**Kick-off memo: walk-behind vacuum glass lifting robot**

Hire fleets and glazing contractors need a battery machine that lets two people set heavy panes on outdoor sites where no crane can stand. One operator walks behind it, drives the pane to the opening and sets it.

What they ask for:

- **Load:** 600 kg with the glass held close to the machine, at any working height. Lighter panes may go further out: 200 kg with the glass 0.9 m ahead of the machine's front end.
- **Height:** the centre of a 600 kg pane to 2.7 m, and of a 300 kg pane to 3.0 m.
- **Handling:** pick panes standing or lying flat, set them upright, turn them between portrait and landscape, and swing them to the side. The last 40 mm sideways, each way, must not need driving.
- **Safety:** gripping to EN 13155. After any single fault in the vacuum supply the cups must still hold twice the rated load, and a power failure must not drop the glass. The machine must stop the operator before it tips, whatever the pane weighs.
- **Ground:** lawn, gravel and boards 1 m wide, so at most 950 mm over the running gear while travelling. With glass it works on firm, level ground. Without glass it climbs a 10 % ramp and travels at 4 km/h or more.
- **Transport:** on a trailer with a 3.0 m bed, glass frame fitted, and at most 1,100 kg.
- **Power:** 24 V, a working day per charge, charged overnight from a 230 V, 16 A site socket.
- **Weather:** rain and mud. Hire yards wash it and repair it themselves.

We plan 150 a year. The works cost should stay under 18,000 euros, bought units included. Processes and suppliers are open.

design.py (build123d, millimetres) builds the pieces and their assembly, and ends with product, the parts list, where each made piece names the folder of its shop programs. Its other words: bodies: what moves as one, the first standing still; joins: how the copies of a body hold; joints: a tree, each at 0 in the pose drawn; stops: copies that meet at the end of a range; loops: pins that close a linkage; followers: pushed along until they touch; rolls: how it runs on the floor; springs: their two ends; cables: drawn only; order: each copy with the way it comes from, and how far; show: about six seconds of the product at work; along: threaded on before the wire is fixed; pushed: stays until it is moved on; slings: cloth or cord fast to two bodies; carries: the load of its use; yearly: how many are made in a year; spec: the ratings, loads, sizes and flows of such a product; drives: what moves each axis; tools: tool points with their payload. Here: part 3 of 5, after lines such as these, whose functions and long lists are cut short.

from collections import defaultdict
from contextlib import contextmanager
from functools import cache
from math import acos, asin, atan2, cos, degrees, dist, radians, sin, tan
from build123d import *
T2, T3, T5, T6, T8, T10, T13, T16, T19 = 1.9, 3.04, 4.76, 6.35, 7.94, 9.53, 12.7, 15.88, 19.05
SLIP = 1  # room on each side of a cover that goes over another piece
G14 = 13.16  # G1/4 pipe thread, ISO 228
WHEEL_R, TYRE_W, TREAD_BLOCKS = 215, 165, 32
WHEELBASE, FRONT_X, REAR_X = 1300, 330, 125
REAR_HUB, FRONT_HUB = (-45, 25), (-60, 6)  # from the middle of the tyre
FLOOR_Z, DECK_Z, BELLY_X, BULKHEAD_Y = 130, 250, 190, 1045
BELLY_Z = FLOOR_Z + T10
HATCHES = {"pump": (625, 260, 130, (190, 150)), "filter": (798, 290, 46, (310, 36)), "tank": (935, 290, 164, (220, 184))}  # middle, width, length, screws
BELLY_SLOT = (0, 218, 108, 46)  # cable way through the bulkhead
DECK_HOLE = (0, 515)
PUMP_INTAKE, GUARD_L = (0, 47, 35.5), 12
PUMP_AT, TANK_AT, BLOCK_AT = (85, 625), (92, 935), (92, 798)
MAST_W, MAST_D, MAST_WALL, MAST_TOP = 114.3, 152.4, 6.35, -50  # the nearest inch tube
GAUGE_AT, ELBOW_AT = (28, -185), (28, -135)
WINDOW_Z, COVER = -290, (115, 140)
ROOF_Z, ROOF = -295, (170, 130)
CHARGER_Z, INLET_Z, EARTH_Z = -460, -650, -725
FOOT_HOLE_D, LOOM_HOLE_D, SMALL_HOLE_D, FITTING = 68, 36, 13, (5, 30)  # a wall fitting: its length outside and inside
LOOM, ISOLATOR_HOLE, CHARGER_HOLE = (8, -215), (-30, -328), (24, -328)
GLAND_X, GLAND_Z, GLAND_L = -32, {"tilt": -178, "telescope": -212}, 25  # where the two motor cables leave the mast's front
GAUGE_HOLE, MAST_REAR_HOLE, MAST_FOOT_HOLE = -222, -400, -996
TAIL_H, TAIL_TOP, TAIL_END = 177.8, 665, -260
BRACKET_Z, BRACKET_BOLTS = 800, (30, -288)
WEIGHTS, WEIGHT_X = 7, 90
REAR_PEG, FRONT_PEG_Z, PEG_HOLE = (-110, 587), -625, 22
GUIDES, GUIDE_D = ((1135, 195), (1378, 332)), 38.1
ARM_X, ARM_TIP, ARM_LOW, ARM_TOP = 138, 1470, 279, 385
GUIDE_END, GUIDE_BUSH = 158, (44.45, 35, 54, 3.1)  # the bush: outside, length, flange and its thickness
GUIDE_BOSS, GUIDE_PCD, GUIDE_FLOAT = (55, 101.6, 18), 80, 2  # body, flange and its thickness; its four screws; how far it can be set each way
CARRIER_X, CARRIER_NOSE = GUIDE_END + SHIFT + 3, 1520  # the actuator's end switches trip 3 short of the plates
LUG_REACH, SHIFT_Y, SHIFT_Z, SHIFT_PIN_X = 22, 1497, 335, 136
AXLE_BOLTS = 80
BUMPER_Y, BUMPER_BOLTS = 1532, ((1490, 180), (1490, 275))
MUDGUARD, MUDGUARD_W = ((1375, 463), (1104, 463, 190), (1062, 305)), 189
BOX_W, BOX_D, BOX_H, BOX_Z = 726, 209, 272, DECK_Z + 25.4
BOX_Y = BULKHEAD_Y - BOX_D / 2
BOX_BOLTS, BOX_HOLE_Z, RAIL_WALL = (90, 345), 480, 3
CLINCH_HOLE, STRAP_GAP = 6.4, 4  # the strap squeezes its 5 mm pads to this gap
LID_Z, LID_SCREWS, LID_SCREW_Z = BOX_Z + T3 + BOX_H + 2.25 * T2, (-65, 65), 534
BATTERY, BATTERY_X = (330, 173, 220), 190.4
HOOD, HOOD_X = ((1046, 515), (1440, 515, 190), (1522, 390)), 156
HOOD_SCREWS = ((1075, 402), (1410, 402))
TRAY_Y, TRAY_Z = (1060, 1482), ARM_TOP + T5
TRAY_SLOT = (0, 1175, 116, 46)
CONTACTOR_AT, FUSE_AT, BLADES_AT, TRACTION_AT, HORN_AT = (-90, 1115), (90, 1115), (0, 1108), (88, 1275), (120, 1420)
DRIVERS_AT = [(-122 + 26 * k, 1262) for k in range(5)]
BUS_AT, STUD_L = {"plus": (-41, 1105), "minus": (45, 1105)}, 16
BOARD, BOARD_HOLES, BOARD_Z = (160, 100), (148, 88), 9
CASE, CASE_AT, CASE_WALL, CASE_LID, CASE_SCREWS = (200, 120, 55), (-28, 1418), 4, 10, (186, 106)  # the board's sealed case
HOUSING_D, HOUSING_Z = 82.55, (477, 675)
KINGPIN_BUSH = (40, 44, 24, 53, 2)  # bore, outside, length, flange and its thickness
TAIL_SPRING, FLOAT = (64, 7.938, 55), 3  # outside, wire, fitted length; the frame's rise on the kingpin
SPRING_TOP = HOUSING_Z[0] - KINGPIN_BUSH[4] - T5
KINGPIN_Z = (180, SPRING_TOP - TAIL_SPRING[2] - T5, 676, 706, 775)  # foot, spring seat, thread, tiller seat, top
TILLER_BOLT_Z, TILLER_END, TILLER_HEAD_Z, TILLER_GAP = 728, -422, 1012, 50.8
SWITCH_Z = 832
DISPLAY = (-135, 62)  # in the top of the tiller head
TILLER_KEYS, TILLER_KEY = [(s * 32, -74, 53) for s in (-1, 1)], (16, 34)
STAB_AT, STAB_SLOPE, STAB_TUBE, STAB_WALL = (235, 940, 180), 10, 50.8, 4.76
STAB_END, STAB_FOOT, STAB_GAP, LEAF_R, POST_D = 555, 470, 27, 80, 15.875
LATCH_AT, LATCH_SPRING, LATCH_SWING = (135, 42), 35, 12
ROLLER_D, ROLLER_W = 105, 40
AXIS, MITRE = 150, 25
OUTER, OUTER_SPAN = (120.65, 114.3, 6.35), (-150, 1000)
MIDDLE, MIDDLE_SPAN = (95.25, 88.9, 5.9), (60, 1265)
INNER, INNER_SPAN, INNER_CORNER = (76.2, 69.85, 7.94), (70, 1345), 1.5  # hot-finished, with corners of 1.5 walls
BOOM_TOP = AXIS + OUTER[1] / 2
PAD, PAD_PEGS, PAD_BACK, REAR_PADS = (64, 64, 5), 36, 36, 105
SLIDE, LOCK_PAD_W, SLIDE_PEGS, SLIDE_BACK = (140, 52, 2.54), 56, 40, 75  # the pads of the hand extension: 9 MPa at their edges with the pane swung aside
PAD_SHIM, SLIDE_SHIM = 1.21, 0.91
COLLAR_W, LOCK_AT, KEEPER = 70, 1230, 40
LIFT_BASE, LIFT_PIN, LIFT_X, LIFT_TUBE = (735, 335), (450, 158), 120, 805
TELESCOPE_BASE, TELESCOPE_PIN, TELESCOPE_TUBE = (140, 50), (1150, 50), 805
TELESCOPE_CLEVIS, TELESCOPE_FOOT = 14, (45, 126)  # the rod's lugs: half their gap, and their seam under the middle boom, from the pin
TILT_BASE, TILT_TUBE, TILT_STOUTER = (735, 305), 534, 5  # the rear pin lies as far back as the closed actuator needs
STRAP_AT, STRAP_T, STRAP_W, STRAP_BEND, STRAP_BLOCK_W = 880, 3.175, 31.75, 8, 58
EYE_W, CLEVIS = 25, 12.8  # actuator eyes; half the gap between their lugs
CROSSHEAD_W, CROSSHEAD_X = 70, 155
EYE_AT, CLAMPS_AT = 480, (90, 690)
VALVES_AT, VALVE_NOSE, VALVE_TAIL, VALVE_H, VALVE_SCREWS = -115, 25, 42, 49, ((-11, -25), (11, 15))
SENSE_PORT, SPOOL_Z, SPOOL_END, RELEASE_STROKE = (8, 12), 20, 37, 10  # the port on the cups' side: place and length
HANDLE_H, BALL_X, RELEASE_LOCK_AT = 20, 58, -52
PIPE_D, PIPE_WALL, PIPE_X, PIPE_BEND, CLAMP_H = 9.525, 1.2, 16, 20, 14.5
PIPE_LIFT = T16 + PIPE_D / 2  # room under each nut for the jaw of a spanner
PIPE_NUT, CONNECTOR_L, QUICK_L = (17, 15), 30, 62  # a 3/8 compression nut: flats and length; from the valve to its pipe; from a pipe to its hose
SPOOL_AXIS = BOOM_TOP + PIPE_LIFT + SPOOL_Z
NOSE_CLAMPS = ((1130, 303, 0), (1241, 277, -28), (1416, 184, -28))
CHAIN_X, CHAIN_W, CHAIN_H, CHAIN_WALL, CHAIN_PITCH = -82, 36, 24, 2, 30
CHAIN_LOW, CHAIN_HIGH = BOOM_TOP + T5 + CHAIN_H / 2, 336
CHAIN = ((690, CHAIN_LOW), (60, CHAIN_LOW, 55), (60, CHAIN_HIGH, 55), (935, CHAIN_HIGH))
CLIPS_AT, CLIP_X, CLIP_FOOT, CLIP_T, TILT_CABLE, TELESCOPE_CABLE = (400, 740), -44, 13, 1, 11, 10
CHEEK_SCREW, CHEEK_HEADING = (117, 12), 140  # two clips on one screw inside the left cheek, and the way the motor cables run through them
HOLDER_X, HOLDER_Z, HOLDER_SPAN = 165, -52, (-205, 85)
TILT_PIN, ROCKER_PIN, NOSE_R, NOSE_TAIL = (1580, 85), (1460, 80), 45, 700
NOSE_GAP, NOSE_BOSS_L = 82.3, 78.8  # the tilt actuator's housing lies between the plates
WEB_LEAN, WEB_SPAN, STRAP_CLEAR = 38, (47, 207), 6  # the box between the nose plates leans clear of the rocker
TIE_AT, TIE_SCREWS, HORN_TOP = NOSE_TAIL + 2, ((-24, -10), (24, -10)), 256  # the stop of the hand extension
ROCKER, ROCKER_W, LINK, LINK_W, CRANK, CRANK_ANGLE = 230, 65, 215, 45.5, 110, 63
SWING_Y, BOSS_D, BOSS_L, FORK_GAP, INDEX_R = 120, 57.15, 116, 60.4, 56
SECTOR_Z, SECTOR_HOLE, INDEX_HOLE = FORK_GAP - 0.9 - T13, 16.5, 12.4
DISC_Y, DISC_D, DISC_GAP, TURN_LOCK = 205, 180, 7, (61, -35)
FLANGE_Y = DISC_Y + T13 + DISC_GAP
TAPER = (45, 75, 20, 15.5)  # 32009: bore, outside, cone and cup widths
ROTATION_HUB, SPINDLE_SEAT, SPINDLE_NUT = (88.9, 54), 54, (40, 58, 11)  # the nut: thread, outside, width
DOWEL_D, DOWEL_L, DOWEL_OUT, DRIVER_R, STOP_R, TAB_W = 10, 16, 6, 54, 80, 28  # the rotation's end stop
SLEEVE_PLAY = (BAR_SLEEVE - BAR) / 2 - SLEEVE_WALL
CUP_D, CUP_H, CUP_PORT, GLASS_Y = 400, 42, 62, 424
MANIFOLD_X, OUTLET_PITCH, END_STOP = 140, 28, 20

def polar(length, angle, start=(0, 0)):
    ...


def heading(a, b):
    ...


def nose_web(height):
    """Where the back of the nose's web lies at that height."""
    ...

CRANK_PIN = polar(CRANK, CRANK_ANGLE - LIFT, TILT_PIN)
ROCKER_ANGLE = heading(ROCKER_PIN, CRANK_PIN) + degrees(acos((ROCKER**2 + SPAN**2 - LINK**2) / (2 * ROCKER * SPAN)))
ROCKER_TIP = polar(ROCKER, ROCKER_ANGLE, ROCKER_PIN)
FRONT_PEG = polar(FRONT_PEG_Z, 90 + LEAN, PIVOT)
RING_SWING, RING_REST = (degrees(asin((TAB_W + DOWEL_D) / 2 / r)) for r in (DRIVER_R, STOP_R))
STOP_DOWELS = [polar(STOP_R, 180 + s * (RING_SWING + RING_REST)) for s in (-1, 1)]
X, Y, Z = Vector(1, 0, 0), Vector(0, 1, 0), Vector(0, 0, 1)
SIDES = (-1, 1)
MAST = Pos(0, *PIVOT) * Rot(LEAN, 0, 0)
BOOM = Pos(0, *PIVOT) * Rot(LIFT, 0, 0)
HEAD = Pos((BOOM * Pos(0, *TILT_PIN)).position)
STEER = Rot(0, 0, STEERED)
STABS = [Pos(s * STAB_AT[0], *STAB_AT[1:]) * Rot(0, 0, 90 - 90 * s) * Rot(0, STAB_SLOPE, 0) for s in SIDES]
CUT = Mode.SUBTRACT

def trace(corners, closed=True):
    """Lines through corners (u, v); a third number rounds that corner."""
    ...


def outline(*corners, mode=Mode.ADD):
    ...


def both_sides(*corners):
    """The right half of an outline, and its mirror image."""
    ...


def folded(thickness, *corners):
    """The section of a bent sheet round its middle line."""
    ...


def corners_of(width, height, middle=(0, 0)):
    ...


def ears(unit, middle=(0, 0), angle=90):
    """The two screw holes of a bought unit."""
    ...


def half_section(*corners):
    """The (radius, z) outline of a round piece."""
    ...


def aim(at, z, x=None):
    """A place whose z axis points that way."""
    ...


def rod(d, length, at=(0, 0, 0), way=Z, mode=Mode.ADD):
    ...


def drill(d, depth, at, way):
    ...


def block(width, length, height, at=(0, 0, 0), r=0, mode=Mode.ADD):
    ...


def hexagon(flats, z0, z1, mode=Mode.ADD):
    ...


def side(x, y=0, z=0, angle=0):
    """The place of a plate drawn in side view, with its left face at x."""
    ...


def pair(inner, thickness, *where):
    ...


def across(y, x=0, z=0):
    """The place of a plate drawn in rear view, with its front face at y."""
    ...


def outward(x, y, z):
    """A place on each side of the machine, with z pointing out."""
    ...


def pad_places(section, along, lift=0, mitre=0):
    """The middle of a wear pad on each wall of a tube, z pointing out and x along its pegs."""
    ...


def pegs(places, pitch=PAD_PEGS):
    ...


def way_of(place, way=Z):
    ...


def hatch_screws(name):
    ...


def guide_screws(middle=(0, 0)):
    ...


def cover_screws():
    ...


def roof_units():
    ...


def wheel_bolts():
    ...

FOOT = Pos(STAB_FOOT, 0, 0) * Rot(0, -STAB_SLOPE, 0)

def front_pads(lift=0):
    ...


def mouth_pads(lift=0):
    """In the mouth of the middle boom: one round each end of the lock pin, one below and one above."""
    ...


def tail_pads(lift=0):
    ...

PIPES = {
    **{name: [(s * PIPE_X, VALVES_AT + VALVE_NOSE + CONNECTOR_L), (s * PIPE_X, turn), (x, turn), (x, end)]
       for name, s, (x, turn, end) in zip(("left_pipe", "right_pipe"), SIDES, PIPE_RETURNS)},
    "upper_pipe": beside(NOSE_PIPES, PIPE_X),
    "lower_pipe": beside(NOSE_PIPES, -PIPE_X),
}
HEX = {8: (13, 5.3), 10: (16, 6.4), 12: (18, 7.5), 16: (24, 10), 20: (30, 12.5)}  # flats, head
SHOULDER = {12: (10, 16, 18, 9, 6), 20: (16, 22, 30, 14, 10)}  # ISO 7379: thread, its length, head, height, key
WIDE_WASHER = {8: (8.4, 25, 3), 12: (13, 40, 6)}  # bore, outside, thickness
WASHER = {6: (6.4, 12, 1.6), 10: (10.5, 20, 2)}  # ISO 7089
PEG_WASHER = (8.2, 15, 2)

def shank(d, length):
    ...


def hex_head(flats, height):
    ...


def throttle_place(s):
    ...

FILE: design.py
@cache
def make_gauge():
    with BuildPart() as p:
        revolve(half_section((0, 8), (23, 8, 3), (23, 28), (25, 28), (25, 34, 2), (21, 34), (21, 32), (0, 32)), Axis.Z)
        hexagon(17, 0, 8)
        shank(G14, 11)
        block(2, 17, 1, (0, 7, 32))  # needle
    return p.part


@cache
def make_elbow():
    """G1/4 swivel elbow; its hose ferrule points along x."""
    with BuildPart() as p:
        hexagon(17, 0, 6)
        shank(G14, 9)
        block(16, 16, 18, (0, 0, 6), 3)
        rod(11, 18, (0, 0, 15), X)
        rod(16, 24, (18, 0, 15), X)
        drill(6, 26, (0, 0, -9), Z)
        drill(7, 42, (0, 0, 15), X)
    return p.part


@cache
def make_wall_fitting(hose):
    """G1/4 outside the wall, a push-in socket inside."""
    head, length = FITTING
    with BuildPart() as p:
        hex_head(24, head)
        shank(20, 10)
        rod(hose + 8, length, way=-Z)
        drill(G14, 13, (0, 0, head), -Z)
        drill(hose, 16, (0, 0, -length), Z)
        drill(hose - 2, length, (0, 0, -length), Z)
    return p.part


def pipe_nut(z, way):
    """The threaded end of a compression fitting with its nut; the pipe bottoms at z and leaves that way along the axis."""
    flats, length = PIPE_NUT
    rod(14, 4, (0, 0, z - way * 2), Z * way)
    hexagon(flats, *sorted((z + way * 2, z + way * (2 + length))))
    drill(PIPE_D, 2 + length, (0, 0, z), Z * way)


@cache
def make_coupling():
    """Takes a pipe at one end and a hose at the other."""
    with BuildPart() as p:
        hexagon(PIPE_NUT[0], 2, 9)
        pipe_nut(0, -1)
        rod(13, 23, (0, 0, 9))
        drill(6, 32, (0, 0, 0), Z)
    return p.part


@cache
def make_quick_coupling():
    """On a pipe; its sleeve is pulled back to free the hose to the yoke."""
    with BuildPart() as p:
        hexagon(PIPE_NUT[0], 2, 12)
        pipe_nut(0, -1)
        revolve(half_section((0, 12), (8, 12), (8, 18), (10.5, 18), (10.5, 26), (9.5, 27), (9.5, 33), (10.5, 34), (10.5, 40), (6.5, 42), (6.5, QUICK_L), (0, QUICK_L)), Axis.Z)
        drill(6, QUICK_L, (0, 0, 0), Z)
    return p.part


@cache
def make_valve_connector():
    """G1/4. Its neck passes under the release handle."""
    with BuildPart() as p:
        shank(G14, 10)
        rod(16, CONNECTOR_L - 9)
        hexagon(PIPE_NUT[0], CONNECTOR_L - 9, CONNECTOR_L - 2)
        pipe_nut(CONNECTOR_L, 1)
        drill(6, CONNECTOR_L + 10, (0, 0, -10), Z)
    return p.part


@cache
def make_release_valve():
    """The way from tank to cups rises to the spool and drops again; the gauge's port underneath lies on the cups' side."""
    up, down = -14, -2
    with BuildPart() as p:
        block(2 * PIPE_X - 1, VALVE_NOSE + VALVE_TAIL, VALVE_H, (0, (VALVE_NOSE - VALVE_TAIL) / 2, -PIPE_LIFT), 2)
        rod(12, SENSE_PORT[1], (0, SENSE_PORT[0], -PIPE_LIFT), -Z)
        drill(G14, 12, (0, VALVE_NOSE, 0), -Y)
        drill(G14, 12, (0, -VALVE_TAIL, 0), Y)
        drill(6, VALVE_TAIL + up + 4, (0, -VALVE_TAIL, 0), Y)
        drill(6, VALVE_NOSE - down + 4, (0, VALVE_NOSE, 0), -Y)
        drill(10.1, VALVE_NOSE - up + 4, (0, VALVE_NOSE, SPOOL_Z), -Y)
        for y in (up, down):
            drill(5.8, SPOOL_Z, (0, y, 0), Z)
        for x, y in VALVE_SCREWS:
            drill(5.5, VALVE_H, (x, y, -PIPE_LIFT), Z)
    return p.part


@cache
def make_release_spool():
    with BuildPart() as p:
        rod(10, SPOOL_END - 2, way=-Z)
        drill(5, 10, (0, 0, 0), -Z)
    return p.part


@cache
def make_pipe_clamp():
    with BuildPart() as p:
        with BuildSketch(Plane.XZ):
            outline(*both_sides((27, 0), (27, CLAMP_H, 3)))
            with Locations(*[(s * PIPE_X, 0) for s in SIDES]):
                SlotOverall(2 * PIPE_D, PIPE_D, rotation=90, mode=CUT)
        extrude(amount=12, both=True)
        drill(5.5, CLAMP_H, (0, 0, 0), Z)
    return p.part


@cache
def make_manifold():
    """One inlet toward the boom, three outlets underneath."""
    with BuildPart() as p:
        block(80, 24, 20, r=2)
        rod(17, 14, (0, 12, 10), Y)
        for x in (-OUTLET_PITCH, 0, OUTLET_PITCH):
            rod(17, 12, (x, 0, 20))
        for s in SIDES:
            drill(5.5, 20, (s * OUTLET_PITCH / 2, 0, 0), Z)
    return p.part


@cache
def make_cup_plate(d):
    r = d / 2 - 52
    with BuildPart() as p:
        revolve(half_section((0, 0), (22, 0), (26, 12), (0.85 * r, 12), (0.85 * r + 2, 14), (r, 14), (r, 28), (0, 28)), Axis.Z)
        drill(16, 23, (0, 0, 0), Z)
        drill(G14, 16, (CUP_PORT, 0, 12), Z)
        for k in range(4):
            drill(7, 6, (*polar(0.5 * r, 45 + 90 * k), 12), Z)
    return p.part


@cache
def make_cup_seal(d):
    """Only the lip seals; the glass bears on a grooved ring inside it."""
    r, lip = d / 2 - 52, d / 2 - 6
    with BuildPart() as p:
        revolve(half_section((r, 11), (r + 22, 11, 6), (r + 28, 24, 6), (d / 2, CUP_H - 4, 2), (d / 2, CUP_H), (lip, CUP_H), (r + 22, CUP_H - 7), (r + 14, CUP_H - 7),
                             (r + 12, CUP_H), (r - 12, CUP_H), (r - 12, 28), (r, 28)), Axis.Z)
        with Locations((0, 0, CUP_H)):
            with PolarLocations(r, 12):
                Box(32, 4, 6, mode=CUT)
    return p.part


def make_drag_chain():
    """Two rows of links with crossbars between them, and a screw tab at each end."""
    path = trace(CHAIN, closed=False)
    count = round(path.length / CHAIN_PITCH)
    joints = [path.position_at(k / count) for k in range(count + 1)]
    links = [Pos((a + b) / 2) * Rot(0, 0, heading(tuple(a), tuple(b))) for a, b in zip(joints, joints[1:])]
    with BuildPart() as p:
        with BuildSketch():
            folded(CHAIN_H, *CHAIN)
        extrude(amount=CHAIN_W / 2, both=True)
        with BuildSketch():
            folded(CHAIN_H - 2 * CHAIN_WALL, *CHAIN)
            with Locations(*links):
                Rectangle(15, CHAIN_H + 6)
        extrude(amount=CHAIN_W / 2 - CHAIN_WALL, both=True, mode=CUT)
        with Locations(*[link * Pos(0, 0, s * CHAIN_W / 2) for link in links for s in SIDES]):
            Box(3, CHAIN_H + 6, 2, mode=CUT)
        for along, above in (CHAIN[0], CHAIN[-1]):
            block(34, CHAIN_WALL, CHAIN_W, (along + 15, above - (CHAIN_H - CHAIN_WALL) / 2, -CHAIN_W / 2))
            drill(5.5, 6, (along + 22, above - CHAIN_H / 2 - 1, 0), Y)
    return p.part


# ---------------------------------------------------------------- Where each copy sits, in the order of assembly

# Welds are MAG fillets. Screws that have no lock nut, hand screws apart, are set with medium threadlocker.

AT = defaultdict(list)
BODIES = defaultdict(list, axle=[])
JOINS, STEPS = [], [[]]


def place(piece, body, where):
    AT[piece].append(where)
    BODIES[body].append(f"{piece}-{len(AT[piece])}")
    return BODIES[body][-1]


def step(copies, way, travel):
    """A way is one direction, or a tuple of moves from the place outward."""
    tidy = lambda v: [round(c, 5) for c in v]
    STEPS[-1].append({"put": copies, **({"path": [tidy(move) for move in way]} if isinstance(way, tuple) else {"from": tidy(way), "travel": travel})})


def fit(piece, body, places, way=None, travel=60, **joins):
    """Puts copies on one by one, each along its own z unless a way is given. weld=..., press=... name what each is joined to."""
    places, copies = places if isinstance(places, list) else [places], []
    for k, where in enumerate(places):
        own = lambda given: given[k * len(given) // len(places)] if isinstance(given, list) else given
        copies.append(place(piece, body, where))
        step(copies[-1:], way_of(where) if way is None else own(way), travel)
        for kind, hosts in joins.items():
            JOINS.extend([copies[-1], host, kind] for host in (own(hosts) if isinstance(own(hosts), tuple) else [own(hosts)]))
    return copies


def fit_unit(way, travel, *parts):
    step([place(*part) for part in parts], way, travel)


@contextmanager
def on_bench(name, way, travel=200):
    """What is built aside, and then goes on as one."""
    STEPS.append([])
    yield
    steps = STEPS.pop()
    STEPS[-1].append({"group": name, "steps": steps})
    step(["@" + name], way, travel)


def on(frame, places):
    return [frame * where for where in places]


def flat_on(frame, spots, z):
    return [frame * Pos(x, y, z) for x, y in spots]


def screw_down(piece, unit, where, screw, travel=120):
    fit(piece, "frame", where, travel=travel)
    fit(screw, "frame", flat_on(where, ears(unit), 3), travel=travel)


def retain(body, end, d=12):
    """A wide washer and a bolt in the end of a pin."""
    fit(f"Wide washer M{d}", body, end, travel=10)
    fit({8: "Button screw M8x16", 12: "Bolt M12x25"}[d], body, end * Pos(0, 0, WIDE_WASHER[d][2]), travel=35)


def pin_through(body, middle, d, length, nut_way=None):
    """A shoulder screw from the +z side, and its lock nut."""
    fit(f"Shoulder screw {d}x{length}", body, middle * Pos(0, 0, length / 2), travel=length + 30)
    fit(f"Lock nut M{SHOULDER[d][0]}", body, middle * Pos(0, 0, -length / 2) * FLIP, nut_way, 25)


def cross_pin(piece, body, at, length, thread=8):
    """A headed pin across the boom, from the right."""
    left, right = on(BOOM, outward(length / 2, *at))
    fit(piece, body, right, travel=length + 20)
    retain(body, left, thread)


def actuator(name, frame, base, pin, way, motor=1):
    """Between two pins that lie along x; motor=-1 puts the motor on the other side of the tube."""
    lie = Rot(heading(base, pin) - 90, 0, 0) * Rot(0, 0, 90 + 90 * motor)
    kind, case = name.split()[-1].capitalize(), frame * Pos(0, *base) * lie
    fit_unit(way, 300, (f"{kind} actuator drive", f"{name} case", case), (f"{kind} actuator tube", f"{name} case", case),
             (f"{kind} actuator rod", f"{name} rod", frame * Pos(0, *pin) * lie))


FLIP = Rot(180, 0, 0)
OUT = [-X, X]
HANDS = ("left", "right")
ALONG, ABOVE, UP_MAST, MAST_FRONT = way_of(BOOM, Y), way_of(BOOM), way_of(MAST), way_of(MAST, Y)
ROOF_PLACE = MAST * Pos(0, MAST_D / 2, ROOF_Z)

SHIFT_PINS = [Pos(x, SHIFT_Y, SHIFT_Z) for x in (SHIFT_PIN_X, LUG_REACH - CARRIER_X)]
FRONT_WHEELS, REAR_WHEELS = outward(FRONT_X, WHEELBASE, WHEEL_R), on(STEER, outward(REAR_X, 0, WHEEL_R))
TILLER_HEAD = STEER * Pos(0, TILLER_END - T8, TILLER_HEAD_Z)
NOSE_X = NOSE_GAP / 2 + T13
BOOM_FEET = [BOOM * Pos(0, along, BOOM_TOP) for along in CLAMPS_AT]
NOSE_FEET = [BOOM * aim((-NOSE_X, along, above), -X, (0, *polar(1, 90 + slope))) for along, above, slope in NOSE_CLAMPS]
VALVES = [BOOM * Pos(s * PIPE_X, VALVES_AT, BOOM_TOP + PIPE_LIFT) for s in SIDES]
VALVE_ELBOWS = [BOOM * across(VALVES_AT - VALVE_TAIL, s * PIPE_X, BOOM_TOP + PIPE_LIFT) * Rot(0, 0, 232) for s in SIDES]
MAST_ELBOWS = [MAST * aim((s * ELBOW_AT[0], -MAST_D / 2 - FITTING[0], ELBOW_AT[1]), -Y) * Rot(0, 0, 135) for s in SIDES]
CHEEK_CLIPS = {name: BOOM * side(k * CLIP_T - OUTER[0] / 2, *CHEEK_SCREW, CHEEK_HEADING + 90 * SIDES[k]) * Pos(-CLIP_FOOT, 0) for k, name in enumerate(GLAND_Z)}
PLUNGERS = {"swing lock": HEAD * Pos(0, SWING_Y + INDEX_R, FORK_GAP + T13), "rotation lock": HEAD * across(DISC_Y, *TURN_LOCK),
            "release lock": BOOM * aim((-OUTER[0] / 2 - T10, RELEASE_LOCK_AT, SPOOL_AXIS), -X)}

# The frame: one MAG weldment. Tail and mast head are welded and bored by themselves, as the mill takes them; a jig holds them and the axle arms square
with on_bench("frame weldment", Z):
    fit("Floor", "frame", Pos(0, 0, FLOOR_Z))
    fit("Mast", "frame", MAST, weld="Floor-1")
    rail = Pos(0, 0, (BELLY_Z + DECK_Z - T6) / 2)
    rails = fit("Rail", "frame", [rail * Rot(0, 180, 0), rail], OUT, weld=("Floor-1", "Mast-1"))
    fit("Bulkhead", "frame", across(BULKHEAD_Y + T13), Y, weld=("Floor-1", *rails))
    leaves = fit("Lower leaf", "frame", [at * Pos(0, 0, -STAB_GAP - T8) for at in STABS], OUT, weld=rails)
    posts = fit("Stop post", "frame", [at * Pos(48, s * (STAB_TUBE + POST_D) / 2, -STAB_GAP) for s, at in zip(SIDES, STABS)], weld=leaves)
    fit("Upper leaf", "frame", [at * Pos(0, 0, STAB_GAP) for at in STABS], OUT, weld=list(zip(rails, posts)))
    fit("Deck", "frame", Pos(0, 0, DECK_Z - T6), travel=160, weld=("Bulkhead-1", "Mast-1", *rails))
    arms = fit("Axle arm", "frame", pair(ARM_X, T16), Y, weld="Bulkhead-1")
    fit("Arm lug", "frame", [SHIFT_PINS[0] * Pos(0, 0, z) for z in (-12 - T8, 12)], Y, weld=arms[1])
    fit("Tray", "frame", Pos(0, 0, ARM_TOP), weld=tuple(arms))
    fit("Lift beam", "frame", side(0, LIFT_BASE[0], DECK_Z + 25.4), Z, weld="Deck-1")
    fit("Beam cap", "frame", outward(BELLY_X - T3, LIFT_BASE[0], DECK_Z + 25.4), weld="Lift beam-1")
    fit("Lift lug", "frame", [Pos(s * LIFT_X, 0, 0) * at for s in SIDES for at in pair(CLEVIS, T10, *LIFT_BASE)], Z, weld="Lift beam-1")
    fit("Box rail", "frame", [across(BOX_Y, s * 172, (DECK_Z + BOX_Z) / 2) for s in SIDES], Z, weld="Deck-1")
    with on_bench("tail", -Y):
        fit("Tail beam", "frame", Pos(0, 0, TAIL_TOP - TAIL_H / 2), -Y, weld="Mast-1")
        fit("Steering housing", "frame", Pos(), travel=220, weld="Tail beam-1")
        fit("Steering stop", "frame", pair(38, T10, TILLER_GAP / 2 + T8, TAIL_TOP), Z, weld="Tail beam-1")
    fit("Tail plate", "frame", across(TAIL_END, 0, TAIL_TOP), weld="Tail beam-1")
    weight_pegs = outward(MAST_W / 2, *REAR_PEG) + outward(MAST_W / 2, *FRONT_PEG)
    fit("Weight peg", "frame", weight_pegs, weld=["Tail beam-1", "Mast-1"])
    with on_bench("mast head", UP_MAST):
        heads = fit("Mast head", "frame", on(MAST, pair(MAST_W / 2 - T13, T13)), UP_MAST, weld="Mast-1")
        fit("Pivot boss", "frame", MAST * side(-BOSS_L / 2), travel=130, weld=tuple(heads))
        fit("Mast cap", "frame", MAST * side(0), UP_MAST, 140, weld=("Mast-1", *heads))
    fit("Charger roof", "frame", ROOF_PLACE, MAST_FRONT, weld="Mast-1")
fit("Belly grommet", "frame", aim((0, BULKHEAD_Y + T13, BELLY_SLOT[1]), Y), snap="Bulkhead-1")
fit("Tray grommet", "frame", Pos(*TRAY_SLOT[:2], TRAY_Z), snap="Tray-1")
fit("Foot grommet", "frame", MAST * aim((0, MAST_D / 2, MAST_FOOT_HOLE), Y), (MAST_FRONT * 10, Y * 150, Z * 200), snap="Mast-1")
fit("Pivot bush", "frame", on(MAST, outward(BOSS_L / 2, 0, 0)), press="Pivot boss-1")

# The front axle, on which the frame shifts sideways. The screws of the guide bosses, class 10.9, stay loose until both carriers hold the shafts;
# at 65 Nm on bare faces they then grip with 30 kN a boss, against 11
for name, spot in zip(("rear", "front"), GUIDES):
    for hand, at in zip(HANDS, outward(ARM_X, *spot)):
        with on_bench(f"{hand} {name} guide", way_of(at, -Z), 40):
            fit("Guide bush", "frame", at * Pos(0, 0, GUIDE_END - GUIDE_BUSH[3] - ARM_X), press=fit("Guide boss", "frame", at))
        seats = flat_on(at * FLIP, guide_screws(), GUIDE_BOSS[2])
        fit("Washer M10", "frame", seats, travel=10)
        fit("Cap screw M10x35", "frame", [seat * Pos(0, 0, WASHER[10][2]) for seat in seats], travel=40)
fit("Guide shaft", "axle", [side(0, *at) for at in GUIDES], travel=400)
fit_unit(Y, 400, ("Transaxle", "axle", Pos(0, WHEELBASE, WHEEL_R)), *(("Half shaft", f"{hand} front wheel", at) for hand, at in zip(HANDS, FRONT_WHEELS)))
for s, hand in zip(SIDES, HANDS):
    with on_bench(f"{hand} carrier", X * s):
        plate = fit("Carrier plate", "axle", pair(CARRIER_X, T13)[s > 0])
        fit("Mudguard", "axle", pair(CARRIER_X, MUDGUARD_W)[s > 0], Z, 200, weld=plate)
        if s < 0:
            fit("Shift lug", "axle", [SHIFT_PINS[1] * Pos(0, 0, z) * Rot(0, 0, -90) for z in (-12 - T8, 12)], X, weld=plate)
    for at in GUIDES:
        retain("axle", aim((s * (CARRIER_X + T13), *at), X * s))
    fit("Bolt M10x25", "axle", [aim((s * (CARRIER_X + T13), *at), X * s) for at in corners_of(AXLE_BOLTS, AXLE_BOLTS, (WHEELBASE, WHEEL_R))])
case, tip = (at * aim((0, 0, 0), -X, -Z) for at in SHIFT_PINS)
fit_unit(Y, 120, ("Shift actuator drive", "shift case", case), ("Shift actuator tube", "shift case", case), ("Shift actuator rod", "shift rod", tip))
pin_through("frame", SHIFT_PINS[0], 12, 40)
pin_through("axle", SHIFT_PINS[1], 12, 40)
fit("Bumper", "axle", Pos(0, BUMPER_Y, 0), Y, 140)
fit("Bumper shim", "axle", [at for spot in BUMPER_BOLTS for at in outward(CARRIER_X + T13, *spot)], -Y, 40)  # as many as the gap takes
fit("Button screw M8x16", "axle", [at for spot in BUMPER_BOLTS for at in outward(CARRIER_X + T13 + SLIP + T3, *spot)], travel=20)


def wheel(body, where):
    fit_unit(way_of(where), 200, ("Rim", body, where), ("Tyre", body, where))
    fit("Bolt M12x16", body, flat_on(where, wheel_bolts(), 0), travel=100)


for hand, at in zip(HANDS, FRONT_WHEELS):
    body = f"{hand} front wheel"
    fit("Key", body, at * Pos(0, 0, sum(FRONT_HUB) / 2), way_of(at, X), 30)
    fit("Front hub", body, at, travel=150)
    retain(body, at * Pos(0, 0, FRONT_HUB[1]))
    wheel(body, at)

# Steering: the kingpin turns and slides in two bushes. Under 1220 N the tail spring lifts the frame, and by 1070 N the overload switch is off its striker,
# while the rear tyres still bear 148 kg
fit("Kingpin bush", "frame", [Pos(0, 0, HOUSING_Z[0]) * FLIP, Pos(0, 0, HOUSING_Z[1])], press="Steering housing-1")
with on_bench("rear axle", -Z, 330):
    fit("Kingpin", "steering", STEER)
    fit("Rear axle", "steering", STEER * side(0, 0, WHEEL_R), travel=240, weld="Kingpin-1")
    for piece, z in (("Spring seat", KINGPIN_Z[1]), ("Tail spring", KINGPIN_Z[1] + T5), ("Spring plate", SPRING_TOP)):
        fit(piece, "steering", Pos(0, 0, z), travel=380)
fit("Kingpin nut", "steering", Pos(0, 0, HOUSING_Z[1] + KINGPIN_BUSH[4] + FLOAT), travel=110)
with on_bench("tiller", Z, 100):
    fit("Tiller boss", "steering", STEER * Pos(0, 0, KINGPIN_Z[3]))
    plates = fit("Tiller plate", "steering", on(STEER, pair(TILLER_GAP / 2, T8)), OUT, weld="Tiller boss-1")
    fit("Tiller flange", "steering", STEER * across(TILLER_END, 0, TILLER_HEAD_Z), weld=tuple(plates))
left, right = on(STEER, outward(TILLER_GAP / 2 + T8, 0, TILLER_BOLT_Z))
fit("Cap screw M10x80", "steering", right, travel=90)
fit("Lock nut M10", "steering", left)
fit_unit(way_of(STEER, -Y), 60, ("Tiller head", "steering", TILLER_HEAD), ("Belly button", "steering", TILLER_HEAD * across(-222, 0, 24)),
         ("Tiller display", "steering", TILLER_HEAD * Pos(0, *DISPLAY)), *(("Throttle", "steering", TILLER_HEAD * throttle_place(s)) for s in SIDES),
         *(("Tiller key", "steering", TILLER_HEAD * Pos(at)) for at in TILLER_KEYS))
fit("Cap screw M8x20", "steering", [TILLER_HEAD * aim((0, T8, s * 22), Y) for s in SIDES])
for hand, at in zip(HANDS, REAR_WHEELS):
    body = f"{hand} rear wheel"
    with on_bench(f"{hand} rear hub", way_of(at)):
        hub = fit("Rear hub", body, at)
        for k, z in enumerate((REAR_HUB[0], REAR_HUB[1] - 15)):
            fit_unit(way_of(at) * SIDES[k], 40, ("Wheel bearing outer", body, at * Pos(0, 0, z)), ("Wheel bearing inner", "steering", at * Pos(0, 0, z)))
            JOINS.append([BODIES[body][-1], hub[0], "press"])
            if not k:
                fit("Hub spacer", "steering", at * Pos(0, 0, z + 15))
    fit("Hub collar", "steering", at * Pos(0, 0, REAR_HUB[1]))
    fit("Lock nut M20", "steering", at * Pos(0, 0, REAR_HUB[1] + 9))
    wheel(body, at)
with on_bench("switch bracket", X):
    fit("Switch bracket", "frame", Pos())
    fit("Switch plate", "frame", across(20 + T6), Z, weld="Switch bracket-1")
    fit("Switch gusset", "frame", side(-T6 / 2), X, weld=("Switch bracket-1", "Switch plate-1"))
fit("Cap screw M6x12", "frame", [MAST * across(-MAST_D / 2 - T5, s * BRACKET_BOLTS[0], BRACKET_BOLTS[1]) for s in SIDES], travel=25)
fit("Striker nut", "steering", STEER * Pos(0, 0, KINGPIN_Z[4]))
fit("Bolt M12x70", "steering", STEER * Pos(0, 0, SWITCH_Z - HEX[12][1]), travel=90)
fit("Overload switch", "frame", Pos(0, 0, SWITCH_Z), -Y)
fit("Cap screw M5x45", "frame", [across(-20, s * 12, SWITCH_Z + 62) for s in SIDES])

# Stabilisers
for hand, at in zip(HANDS, STABS):
    body = f"{hand} stabiliser"
    with on_bench(body, way_of(at, X)):
        arm = fit("Stabiliser arm", body, at)
        fit("Arm boss", body, at * Pos(0, 0, 0.4 - STAB_GAP), weld=arm)
        fit("Foot nut", body, at * FOOT * Pos(0, 0, -33), travel=80, weld=arm)
        fit("Latch lug", body, [at * across(y, *LATCH_AT) for y in (-7, 7 + T13)], way_of(at), weld=arm)
        with on_bench(f"{hand} arm end", way_of(at, X)):  # the axle is welded from behind
            fit("Roller axle", body, at * side(STAB_END), weld=fit("Arm end", body, at * side(STAB_END), weld=arm))
        for k, which in enumerate(("inner", "outer")):
            fit("Roller", f"{hand} {which} roller", at * side(STAB_END + T10 + 0.3 + k * (ROLLER_W + 0.3)), travel=100)
        retain(body, at * side(STAB_END + T10 + 2 * ROLLER_W + 1), 8)
        fit("Screw foot", f"{hand} foot", at * FOOT * Pos(0, 0, -86), -Z, 230)
        fit("Jam nut", f"{hand} foot", at * FOOT * Pos(0, 0, 136))
        fit("Foot knob", f"{hand} foot", at * FOOT * Pos(0, 0, 144))
    pin_through("frame", at, 20, 70)
    seat = at * Pos(LATCH_AT[0] + LATCH_SPRING, 0, STAB_TUBE / 2)
    fit("Cap screw M5x6", body, seat)
    fit("Latch spring", body, seat)
    fit("Latch", f"{hand} latch", at * across(T13 / 2, *LATCH_AT), (way_of(at) * 22, way_of(at, X) * 150, Z * 300))
    pin_through(body, at * across(0, *LATCH_AT), 12, 40)

# Two vacuum circuits in the belly, and the electrics under the hood
for s in SIDES:
    screw_down("Vacuum pump", "pump", Pos(s * PUMP_AT[0], PUMP_AT[1], BELLY_Z), "Cap screw M5x12")
    fit("Water guard", "frame", AT["Vacuum pump"][-1] * aim(PUMP_INTAKE, Y), (Y * 14, X * (-s * PUMP_AT[0]), Y * -50, Z * 150))
    screw_down("Vacuum tank", "tank", Pos(s * TANK_AT[0], TANK_AT[1], BELLY_Z), "Cap screw M5x12")
    screw_down("Valve block", "block", Pos(s * BLOCK_AT[0], BLOCK_AT[1], BELLY_Z) * Rot(0, 0, 90 * s), "Cap screw M5x12")
for name in HATCHES:
    fit(f"{name.capitalize()} hatch", "frame", Pos(0, HATCHES[name][0], DECK_Z))
    fit("Button screw M5x8", "frame", flat_on(Pos(), hatch_screws(name), DECK_Z + T2))
screw_down("Contactor", "contactor", Pos(*CONTACTOR_AT, TRAY_Z), "Cap screw M4x8")
screw_down("Main fuse", "fuse", Pos(*FUSE_AT, TRAY_Z), "Cap screw M4x8")
screw_down("Fuse block", "blades", Pos(*BLADES_AT, TRAY_Z), "Cap screw M4x8")
screw_down("Traction controller", "traction", Pos(*TRACTION_AT, TRAY_Z), "Cap screw M4x8")
screw_down("Horn", "horn", Pos(*HORN_AT, TRAY_Z), "Cap screw M4x8")
for at in BUS_AT.values():
    screw_down("Distribution block", "bus", Pos(*at, TRAY_Z), "Cap screw M4x8")
for at in DRIVERS_AT:
    screw_down("Actuator driver", "driver", Pos(*at, TRAY_Z), "Cap screw M4x8")
CASE_PLACE = Pos(*CASE_AT, TRAY_Z)
fit_unit(Z, 120, ("Board case", "frame", CASE_PLACE), ("Cable entry", "frame", CASE_PLACE))
fit("Cap screw M4x8", "frame", flat_on(CASE_PLACE, ears("case", angle=0), 3), travel=120)
fit("Control board", "frame", CASE_PLACE * Pos(0, 0, BOARD_Z))
fit("Cap screw M3x6", "frame", flat_on(CASE_PLACE, corners_of(*BOARD_HOLES), BOARD_Z + 1.6))
fit_unit(Z, 60, *((part, "frame", CASE_PLACE * Pos(0, 0, CASE[2] - CASE_LID)) for part in ("Case lid", "Case gasket")))
fit("Cap screw M4x12", "frame", flat_on(CASE_PLACE, corners_of(*CASE_SCREWS), CASE[2] - 4))
with on_bench("battery box", Z, 300):
    fit("Box floor", "frame", Pos(0, BOX_Y, BOX_Z))
    fit("Battery post", "frame", Pos(0, BOX_Y, BOX_Z + T3), weld="Box floor-1")
    fit("Box rail", "frame", [side(s * BATTERY_X, BULKHEAD_Y - T3 - 12.7, BOX_Z + T3 + 12.7) for s in SIDES], Z, weld="Box floor-1")
    fit("Box wall", "frame", Pos(0, BULKHEAD_Y - BOX_D, BOX_Z + T3), weld="Box floor-1")
    fit("Box front", "frame", across(BULKHEAD_Y), Y, weld=("Box floor-1", "Box wall-1"))
    fit("Clinch nut", "frame", [at * FLIP for y in LID_SCREWS for at in outward(BOX_W / 2 - T3, BOX_Y + y, LID_SCREW_Z)], press="Box wall-1")
    fit("Box grommet", "frame", [across(BULKHEAD_Y - T3, s * BOX_BOLTS[0], BOX_HOLE_Z) for s in SIDES], snap="Box front-1")
fit("Bolt M8x16", "frame", [across(BULKHEAD_Y - T3, s * BOX_BOLTS[0], BOX_BOLTS[1]) for s in SIDES])
BATTERIES = [Pos(s * BATTERY_X, BULKHEAD_Y - T3 - 25.4 - BATTERY[1] / 2, BOX_Z + T3) for s in SIDES]
for s in SIDES:
    pads = [aim((s * (BOX_W / 2 - T3), BOX_Y, BOX_Z + 80), X * -s), aim((s * BATTERY_X, BULKHEAD_Y - BOX_D + T3, BOX_Z + 25), Y)]
    fit("Battery pad", "frame", pads, glue="Box wall-1")
fit("Battery", "frame", BATTERIES, travel=300)
strap = Pos(0, BOX_Y, BOX_Z + T3 + BATTERY[2] + STRAP_GAP)
with on_bench("battery strap", Z):
    fit("Battery pad", "frame", [strap * Pos(s * 55, 0) * FLIP for s in SIDES], glue=fit("Battery strap", "frame", strap))
fit("Bolt M8x16", "frame", strap * Pos(0, 0, T5), travel=80)
fit("Cover washer", "frame", [at for y in LID_SCREWS for at in outward(BOX_W / 2, BOX_Y + y, LID_SCREW_Z)], travel=20, glue="Box wall-1")
fit("Box lid", "frame", Pos(0, BULKHEAD_Y, LID_Z))
fit("Button screw M5x8", "frame", [at for y in LID_SCREWS for at in outward(BOX_W / 2 + SLIP + T2, BOX_Y + y, LID_SCREW_Z)])
fit("Cover washer", "frame", [at for spot in HOOD_SCREWS for at in outward(HOOD_X - T2 - SLIP, *spot)], travel=20, glue="Tray-1")
with on_bench("hood", Z):
    fit("Hood", "frame", side(0))
    hood_sides = fit("Hood side", "frame", pair(HOOD_X - T2, T2), OUT, weld="Hood-1")
    fit("Hood floor", "frame", Pos(), -Z, weld=("Hood-1", *hood_sides))
fit("Button screw M5x8", "frame", [at for spot in HOOD_SCREWS for at in outward(HOOD_X, *spot)], travel=20)

# Fittings on the mast
fit("Mast grommet", "frame", [*(MAST * aim((x, MAST_D / 2, z), Y) for x, z in (ISOLATOR_HOLE, CHARGER_HOLE)), MAST * across(-MAST_D / 2, 0, MAST_REAR_HOLE)], travel=30, snap="Mast-1")
fit("Loom grommet", "frame", MAST * aim((LOOM[0], MAST_D / 2, LOOM[1]), Y), travel=30, snap="Mast-1")
fit("Small grommet", "frame", MAST * across(-MAST_D / 2, 0, GAUGE_HOLE), travel=30, snap="Mast-1")
fit("Mast grommet", "frame", Pos(*DECK_HOLE, DECK_Z), snap="Deck-1")
screw_down("Charger", "charger", MAST * aim((0, MAST_D / 2, CHARGER_Z), Y), "Cap screw M5x12")
screw_down("Mains inlet", "inlet", MAST * aim((0, MAST_D / 2, INLET_Z), Y), "Cap screw M5x12")
for name, at in roof_units().items():
    screw_down(name.capitalize(), name, ROOF_PLACE * Pos(*at), "Cap screw M4x8")
fit("Cable gland", "frame", [MAST * aim((GLAND_X, MAST_D / 2, z), Y) for z in GLAND_Z.values()], travel=30)
EARTH = MAST * aim((0, MAST_D / 2, EARTH_Z), Y)
fit("Earth lug", "frame", EARTH)
fit("Cap screw M6x8", "frame", EARTH * Pos(0, 0, 1.6))
for piece, (x, z) in (("Gauge fitting", GAUGE_AT), ("Wall fitting", ELBOW_AT)):
    fit(piece, "frame", [MAST * across(-MAST_D / 2, s * x, z) for s in SIDES], travel=32)
fit("Gauge", "frame", [MAST * across(-MAST_D / 2 - FITTING[0], s * GAUGE_AT[0], GAUGE_AT[1]) for s in SIDES], travel=20)
fit("Elbow", "frame", MAST_ELBOWS)
fit("Mast cover", "frame", MAST * side(-MAST_W / 2 - T2, 0, WINDOW_Z), -X)
fit("Button screw M5x8", "frame", [MAST * aim((-MAST_W / 2 - T2, *at), -X) for at in cover_screws()])

# Counterweights, before the boom is loaded
for k in range(WEIGHTS):
    fit("Counterweight", "frame", pair(WEIGHT_X + k * T19, T19), OUT, 130)
for at in weight_pegs:
    retain("frame", at * Pos(0, 0, WEIGHT_X + WEIGHTS * T19 - MAST_W / 2))

# Lift actuators and outer boom
for s, hand in zip(SIDES, HANDS):
    actuator(f"{hand} lift", Pos(s * LIFT_X, 0, 0), LIFT_BASE, tuple((BOOM * Pos(0, *LIFT_PIN)).position)[1:], Z)
    pin_through("frame", aim((s * LIFT_X, *LIFT_BASE), X * s), 20, 45, (X * (-60 * s), Z * 500))
with on_bench("outer boom", UP_MAST, 250):
    fit("Outer boom", "boom", BOOM)
    fit("Boom end", "boom", BOOM * across(OUTER_SPAN[0], 0, AXIS), weld="Outer boom-1")
    fit("Boom lug", "boom", on(BOOM, pair(CLEVIS, T13, *TELESCOPE_BASE)), -ABOVE, weld="Outer boom-1")
    cheeks = fit("Cheek", "boom", on(BOOM, pair(OUTER[0] / 2, T8)), OUT, weld="Outer boom-1")
    straps = fit("Collar strap", "boom", on(BOOM, front_pads()[2:]), weld="Outer boom-1")
    fit("Collar side", "boom", on(BOOM, pair(OUTER[0] / 2, T6)), OUT, weld=("Outer boom-1", *straps))
    crosshead = [BOOM * Pos(0, *LIFT_PIN) * Rot(0, 0, angle) for angle in (180, 0)]
    fit("Crosshead boss", "boom", on(BOOM, outward(OUTER[0] / 2, *LIFT_PIN)), weld="Outer boom-1")
    hoods = fit("Crosshead hood", "boom", crosshead, OUT, weld="Outer boom-1")
    fit("Crosshead web", "boom", [at * across(y) for at in crosshead for y in (-CROSSHEAD_W / 2, CROSSHEAD_W / 2 + T8)], OUT, 110,
        weld=[("Outer boom-1", hood) for hood in hoods])
    fit("Lifting eye", "boom", BOOM * across(EYE_AT, 0, BOOM_TOP), ABOVE, weld="Outer boom-1")
    fit("Clamp foot", "boom", BOOM_FEET, weld="Outer boom-1")
    fit("Release bracket", "boom", BOOM * side(-OUTER[0] / 2 - T10), -X, weld="Outer boom-1")
    fit("Strap block", "boom", BOOM * Pos(0, STRAP_AT, AXIS - OUTER[1] / 2 - T10), -ABOVE, weld="Outer boom-1")
    fit("Chain tray", "boom", BOOM * Pos(0, 0, BOOM_TOP), weld="Outer boom-1")
    stays = fit("Holder stay", "boom", [BOOM * side(OUTER[0] / 2 + T8, along, HOLDER_Z + 22) for along in (25, 70)], weld=cheeks[1])
    fit("Pendant holder", "boom", BOOM * Pos(HOLDER_X, 0, HOLDER_Z), X, weld=tuple(stays))
    fit("Holder end", "boom", [BOOM * across(y, HOLDER_X, HOLDER_Z) for y in (HOLDER_SPAN[0], HOLDER_SPAN[1] + T3)], X, weld="Pendant holder-1")
fit("Boom pin", "boom", BOOM * side(0), -X, 150)
fit("Keeper", "boom", on(BOOM, pair(OUTER[0] / 2 + T8, T5)), OUT, 30)
fit("Bolt M12x25", "boom", on(BOOM, outward(OUTER[0] / 2 + T8 + T5, 0, 0)), travel=35)
fit("Bolt M8x12", "boom", on(BOOM, outward(OUTER[0] / 2 + T8 + T5, 0, KEEPER)), travel=35)
fit("Shoulder screw 20x60", "boom", on(BOOM, outward(CROSSHEAD_X, *LIFT_PIN)), travel=90)


def lay_pipe(name, body, frame, way, ends, **joins):
    """ends names the coupling on each end that is not held in a valve."""
    points = [Vector(point) for point in PIPES[name]]
    PIPE_ENDS[name] = [frame * aim(a, a - b, Z.cross(a - b)) * Rot(0, 0, 30) for a, b in (points[:2], points[:-3:-1])]
    tube = fit(name.replace("_", " ").capitalize(), body, frame, way, **joins)
    for piece, at in zip(ends, PIPE_ENDS[name]):
        if piece:
            fit(piece, body, at, travel=20, crimp=tube)  # each nut squeezes an olive onto its pipe


def clamp_pipes(piece, body, feet):
    fit(piece, body, [at * Pos(0, 0, T16) for at in feet], travel=20)
    fit("Cap screw M5x25", body, [at * Pos(0, 0, T16 + CLAMP_H) for at in feet], travel=30)


def clip_cable(body, clips):
    fit("Cable clip", body, clips)
    fit("Button screw M5x6", body, [at * Pos(CLIP_FOOT, 0, CLIP_T) for at in clips])


def fit_plunger(piece, body, name):
    fit_unit(way_of(PLUNGERS[name]), 40, (f"{piece} body", body, PLUNGERS[name]), (f"{piece} pin", name, PLUNGERS[name]))


# Release valves and pipes on the back of the boom. One hand holds the plunger out, and the other pulls the handle
PIPE_ENDS = {}
fit("Small grommet", "boom", [BOOM * aim((s * PIPE_X, VALVES_AT + SENSE_PORT[0], AXIS - OUTER[1] / 2), -Z) for s in SIDES], travel=12, snap="Outer boom-1")
for k, (hand, at) in enumerate(zip(HANDS, VALVES)):
    fit_unit(ABOVE, 60, ("Release valve", "boom", at), ("Release spool", "release", at * aim((0, SPOOL_END, SPOOL_Z), Y)))
    fit("Cap screw M5x55", "boom", flat_on(at, VALVE_SCREWS, VALVE_H - PIPE_LIFT))
    fit("Elbow", "boom", VALVE_ELBOWS[k])
    connector = fit("Valve connector", "boom", at * aim((0, VALVE_NOSE, 0), Y), travel=20)
    lay_pipe(f"{hand}_pipe", "boom", BOOM * Pos(0, 0, BOOM_TOP + PIPE_LIFT), (ALONG * (EYE_AT + 120), ABOVE * 100), (None, "Coupling"), crimp=connector)
fit("Release handle", "release", BOOM * Pos(0, 0, SPOOL_AXIS))
fit("Cap screw M5x12", "release", [at * aim((0, SPOOL_END + T5, SPOOL_Z), Y) for at in VALVES], travel=20)
fit("Ball knob", "release", BOOM * across(VALVES_AT + SPOOL_END, BALL_X, SPOOL_AXIS))
fit("Button screw M8x16", "release", BOOM * aim((BALL_X, VALVES_AT + SPOOL_END + T5, SPOOL_AXIS), Y), travel=25)
fit_plunger("Release plunger", "boom", "release lock")
clamp_pipes("Boom clamp", "boom", BOOM_FEET)
clip_cable("boom", [BOOM * aim((CLIP_X, along, AXIS - OUTER[1] / 2), -Z) for along in CLIPS_AT])
fit("Cable clip", "boom", CHEEK_CLIPS["tilt"], (X * 5, Y * 200))
fit("Small cable clip", "boom", CHEEK_CLIPS["telescope"], (X * 5, Y * 200))
fit("Button screw M5x8", "boom", CHEEK_CLIPS["telescope"] * Pos(CLIP_FOOT, 0, CLIP_T), travel=20)

# Telescope
with on_bench("middle boom", ALONG, 1000):
    fit("Middle boom", "telescope", BOOM)
    fit("Lock plate", "telescope", on(BOOM, pair(MIDDLE[0] / 2, T6)), OUT, weld="Middle boom-1")
    fit("Telescope lug", "telescope", on(BOOM, pair(TELESCOPE_CLEVIS, T16, *TELESCOPE_PIN)), -ABOVE, weld="Middle boom-1")
    fit("Wear shim", "telescope", [BOOM * at * Rot(0, 0, 90) for at in pad_places(MIDDLE, REAR_PADS)])
    fit("Pad peg", "telescope", on(BOOM, pegs(pad_places(MIDDLE, REAR_PADS, PAD_SHIM))))
    fit("Wear pad", "telescope", on(BOOM, pad_places(MIDDLE, REAR_PADS, PAD_SHIM)))
fit("Wear pad", "boom", on(BOOM, front_pads(-OUTER[2] - PAD_SHIM - PAD[2])), ALONG, 100)
fit("Wear shim", "boom", on(BOOM, front_pads(-OUTER[2] - PAD_SHIM)), ALONG, 100)
fit("Peg washer", "boom", on(BOOM, pegs(front_pads(T6))), travel=10)  # as many as keep the screw's tip 1 below the face of its pad
fit("Button screw M8x20", "boom", on(BOOM, pegs(front_pads(T6 + PEG_WASHER[2]))))
actuator("telescope", BOOM, TELESCOPE_BASE, TELESCOPE_PIN, -ABOVE, -1)
cross_pin("Telescope pin", "boom", TELESCOPE_BASE, OUTER[0] + 2 * T8)
pin_through("telescope", BOOM * aim((0, *TELESCOPE_PIN), -X), 20, 60)
fit("Actuator strap", "boom", BOOM * across(STRAP_AT), -ABOVE, 100)
fit("Button screw M5x8", "boom", on(BOOM, outward(STRAP_BLOCK_W / 2 + STRAP_T, STRAP_AT, AXIS - OUTER[1] / 2 - T10 / 2)), travel=20)

# Nose, on the hand extension: a box of web, straps and floor between the two plates. The tube's end is bevelled by hand and butt-welded to the web,
# the straps are welded along its corners, and all four to both plates with a throat of 6, the floor with 4: 25 MPa under the rated pane, 75 with it swung aside.
# The pads of the mouth ride in on the tube
with on_bench("nose", ALONG, 1300):
    fit("Inner boom", "nose", BOOM)
    web = BOOM * aim((0, nose_web(sum(WEB_SPAN) / 2), sum(WEB_SPAN) / 2), (0, *polar(1, WEB_LEAN)))
    box, plates = fit("Nose web", "nose", web, weld="Inner boom-1"), []
    box += fit("Upper strap", "nose", BOOM * Pos(0, 0, AXIS + INNER[1] / 2), -ALONG, weld=("Inner boom-1", "Nose web-1"))
    box += fit("Lower strap", "nose", BOOM * Pos(0, 0, AXIS - INNER[1] / 2 - T13), -ABOVE, weld=("Inner boom-1", "Nose web-1"))
    for k, hand in enumerate(HANDS):
        with on_bench(f"{hand} nose plate", OUT[k]):
            plates += fit("Nose plate", "nose", BOOM * pair(NOSE_GAP / 2, T13)[k], weld=tuple(box))
            fit("Tilt boss", "nose", BOOM * outward(CLEVIS, *TILT_BASE)[k], -OUT[k], weld=plates[k])
    fit("Nose floor", "nose", BOOM * side(0), -ABOVE, 80, weld=("Lower strap-1", "Nose web-1", *plates))
    fit("Nose tie", "nose", BOOM * across(TIE_AT + T6, 0, TILT_BASE[1]), weld=tuple(plates))
    fit("Chain shelf", "nose", BOOM * Pos(0, 0, CHAIN_HIGH - CHAIN_H / 2 - T5), -X, weld=plates[0])
    fit("Clamp foot", "nose", NOSE_FEET, weld=plates[0])
    fit("Pad pin", "nose", on(BOOM, pegs(tail_pads(SLIDE_SHIM + SLIDE[2] - 1 - 5), SLIDE_PEGS)), travel=20, press="Inner boom-1")  # driven to 1 below the pad's face
    fit("Extension shim", "nose", on(BOOM, tail_pads()))
    fit("Extension pad", "nose", on(BOOM, tail_pads(SLIDE_SHIM)))
    for part, depth, thickness in (("pad", SLIDE_SHIM + SLIDE[2], SLIDE[2]), ("shim", SLIDE_SHIM, SLIDE_SHIM)):
        fit(f"Lock {part}", "telescope", on(BOOM, pair(MIDDLE[0] / 2 - MIDDLE[2] - depth, thickness)), OUT, 20)
        fit(f"Extension {part}", "telescope", on(BOOM, mouth_pads(-MIDDLE[2] - depth)[2:]), travel=20)
fit("Washer M6", "telescope", on(BOOM, pegs(mouth_pads(), SLIDE_PEGS)), travel=10)
fit("Button screw M6x10", "telescope", on(BOOM, pegs(mouth_pads(WASHER[6][2]), SLIDE_PEGS)), travel=20)
fit("Extension pin", "extension pin", BOOM * aim((-MIDDLE[0] / 2 - T6, LOCK_AT, AXIS), -X), travel=130)
fit("Extension stop", "nose", BOOM * across(TIE_AT, 0, TILT_BASE[1]), (ALONG * -20, ABOVE * 120))
fit("Cap screw M6x12", "nose", [BOOM * across(TIE_AT - T6, x, TILT_BASE[1] + z) for x, z in TIE_SCREWS], travel=20)

# Tilt linkage
with on_bench("rocker", ABOVE, 300):
    plates = fit("Rocker", "rocker", on(BOOM, pair(CLEVIS + T10 + 0.4, T10, *ROCKER_PIN, ROCKER_ANGLE)), OUT)
    fit("Nose boss", "rocker", BOOM * side(-NOSE_BOSS_L / 2, *ROCKER_PIN), travel=90, weld=tuple(plates))
    fit("Nose bush", "rocker", on(BOOM, outward(NOSE_BOSS_L / 2, *ROCKER_PIN)), press="Nose boss-1")
cross_pin("Nose pin", "nose", ROCKER_PIN, 2 * NOSE_X, 12)
with on_bench("knuckle", Y):
    fit("Knuckle web", "knuckle", HEAD * side(-T19 / 2))
    fit("Nose boss", "knuckle", HEAD * side(-NOSE_BOSS_L / 2), travel=90, weld="Knuckle web-1")
    fit("Crank boss", "knuckle", BOOM * side(-EYE_W / 2, *CRANK_PIN), weld="Knuckle web-1")
    fit("Swing boss", "knuckle", HEAD * Pos(0, SWING_Y, -BOSS_L / 2), Y, weld="Knuckle web-1")
    fit("Knuckle cheek", "knuckle", on(HEAD, pair(T19 / 2, T13)), OUT, weld=("Knuckle web-1", "Nose boss-2", "Swing boss-1"))
    fit("Index sector", "knuckle", HEAD * Pos(0, SWING_Y, SECTOR_Z), (Z * 14, Y * 100), weld="Swing boss-1")
    fit("Nose bush", "knuckle", on(HEAD, outward(NOSE_BOSS_L / 2, 0, 0)), press="Nose boss-2")
    fit("Crank bush", "knuckle", BOOM * side(-EYE_W / 2, *CRANK_PIN), press="Crank boss-1")
    fit("Pivot bush", "knuckle", [HEAD * aim((0, SWING_Y, s * BOSS_L / 2), Z * s) for s in SIDES], press="Swing boss-1")
cross_pin("Nose pin", "nose", TILT_PIN, 2 * NOSE_X, 12)
for s, hand, at in zip(SIDES, HANDS, on(BOOM, pair(CLEVIS, T10, *ROCKER_TIP, heading(ROCKER_TIP, CRANK_PIN)))):
    with on_bench(f"{hand} link", Z):
        fit("Link bush", "link", at * Pos(0, 0, (T10 - 10) / 2), press=fit("Tilt link", "link", at))
cross_pin("Link pin", "link", CRANK_PIN, LINK_W)
actuator("tilt", BOOM, TILT_BASE, ROCKER_TIP, ABOVE)
cross_pin("Tilt pin", "nose", TILT_BASE, 2 * NOSE_X)
cross_pin("Rocker pin", "rocker", ROCKER_TIP, ROCKER_W)

# Swing fork with the rotation bearing: two taper rollers back to back, set without play by the nut
HUB_FRONT = DISC_Y + T13
BEARINGS = [HEAD * aim((0, HUB_FRONT - ROTATION_HUB[1] / 2 + s * (ROTATION_HUB[1] / 2 - TAPER[2] + TAPER[3]), 0), Y * s) for s in SIDES]
with on_bench("fork", Y):
    fit("Fork disc", "fork", HEAD * across(HUB_FRONT))
    hub = fit("Rotation hub", "fork", HEAD * across(HUB_FRONT), weld="Fork disc-1")
    fit("Fork plate", "fork", [HEAD * Pos(0, SWING_Y, z) for z in (-FORK_GAP - T13, FORK_GAP)], -Y, weld="Fork disc-1")
    fit("Bearing cup", "fork", BEARINGS, press=hub)
    fit("Stop dowel", "fork", [HEAD * across(HUB_FRONT + DOWEL_OUT - DOWEL_L / 2, *at) for at in STOP_DOWELS], Y, press="Fork disc-1")
    with on_bench("rotation flange", Y):
        fit("Yoke flange", "yoke", HEAD * across(FLANGE_Y + T13))
        fit("Spindle", "yoke", HEAD * across(FLANGE_Y + T13), Y, 100, weld="Yoke flange-1")
        fit("Stop dowel", "yoke", HEAD * across(FLANGE_Y - DOWEL_OUT + DOWEL_L / 2, DRIVER_R), press="Yoke flange-1")
        fit("Stop ring", "stop ring", HEAD * across(FLANGE_Y - (DISC_GAP - T6) / 2) * Rot(0, 0, 180 + RING_SWING), travel=90)
        fit("Bearing cone", "yoke", BEARINGS[1], -Y, 80)
    fit("Bearing cone", "yoke", BEARINGS[0])
    fit("Spindle nut", "yoke", HEAD * across(HUB_FRONT - ROTATION_HUB[1]))
fit("Swing pin", "fork", HEAD * Pos(0, SWING_Y, FORK_GAP + T13), travel=160)
retain("fork", HEAD * Pos(0, SWING_Y, -FORK_GAP - T13) * FLIP)
fit_plunger("Swing plunger", "fork", "swing lock")
fit_plunger("Plunger", "fork", "rotation lock")

# Yoke. Its sleeves slide once their hand screws are out, and each stem gives 7 mm on its spring; all are listed as one body
CUP_PORTS = {}
DRAWN_UP = Pos(-SLEEVE_PLAY, -SLEEVE_PLAY)  # the hand screw takes up the play of its sleeve
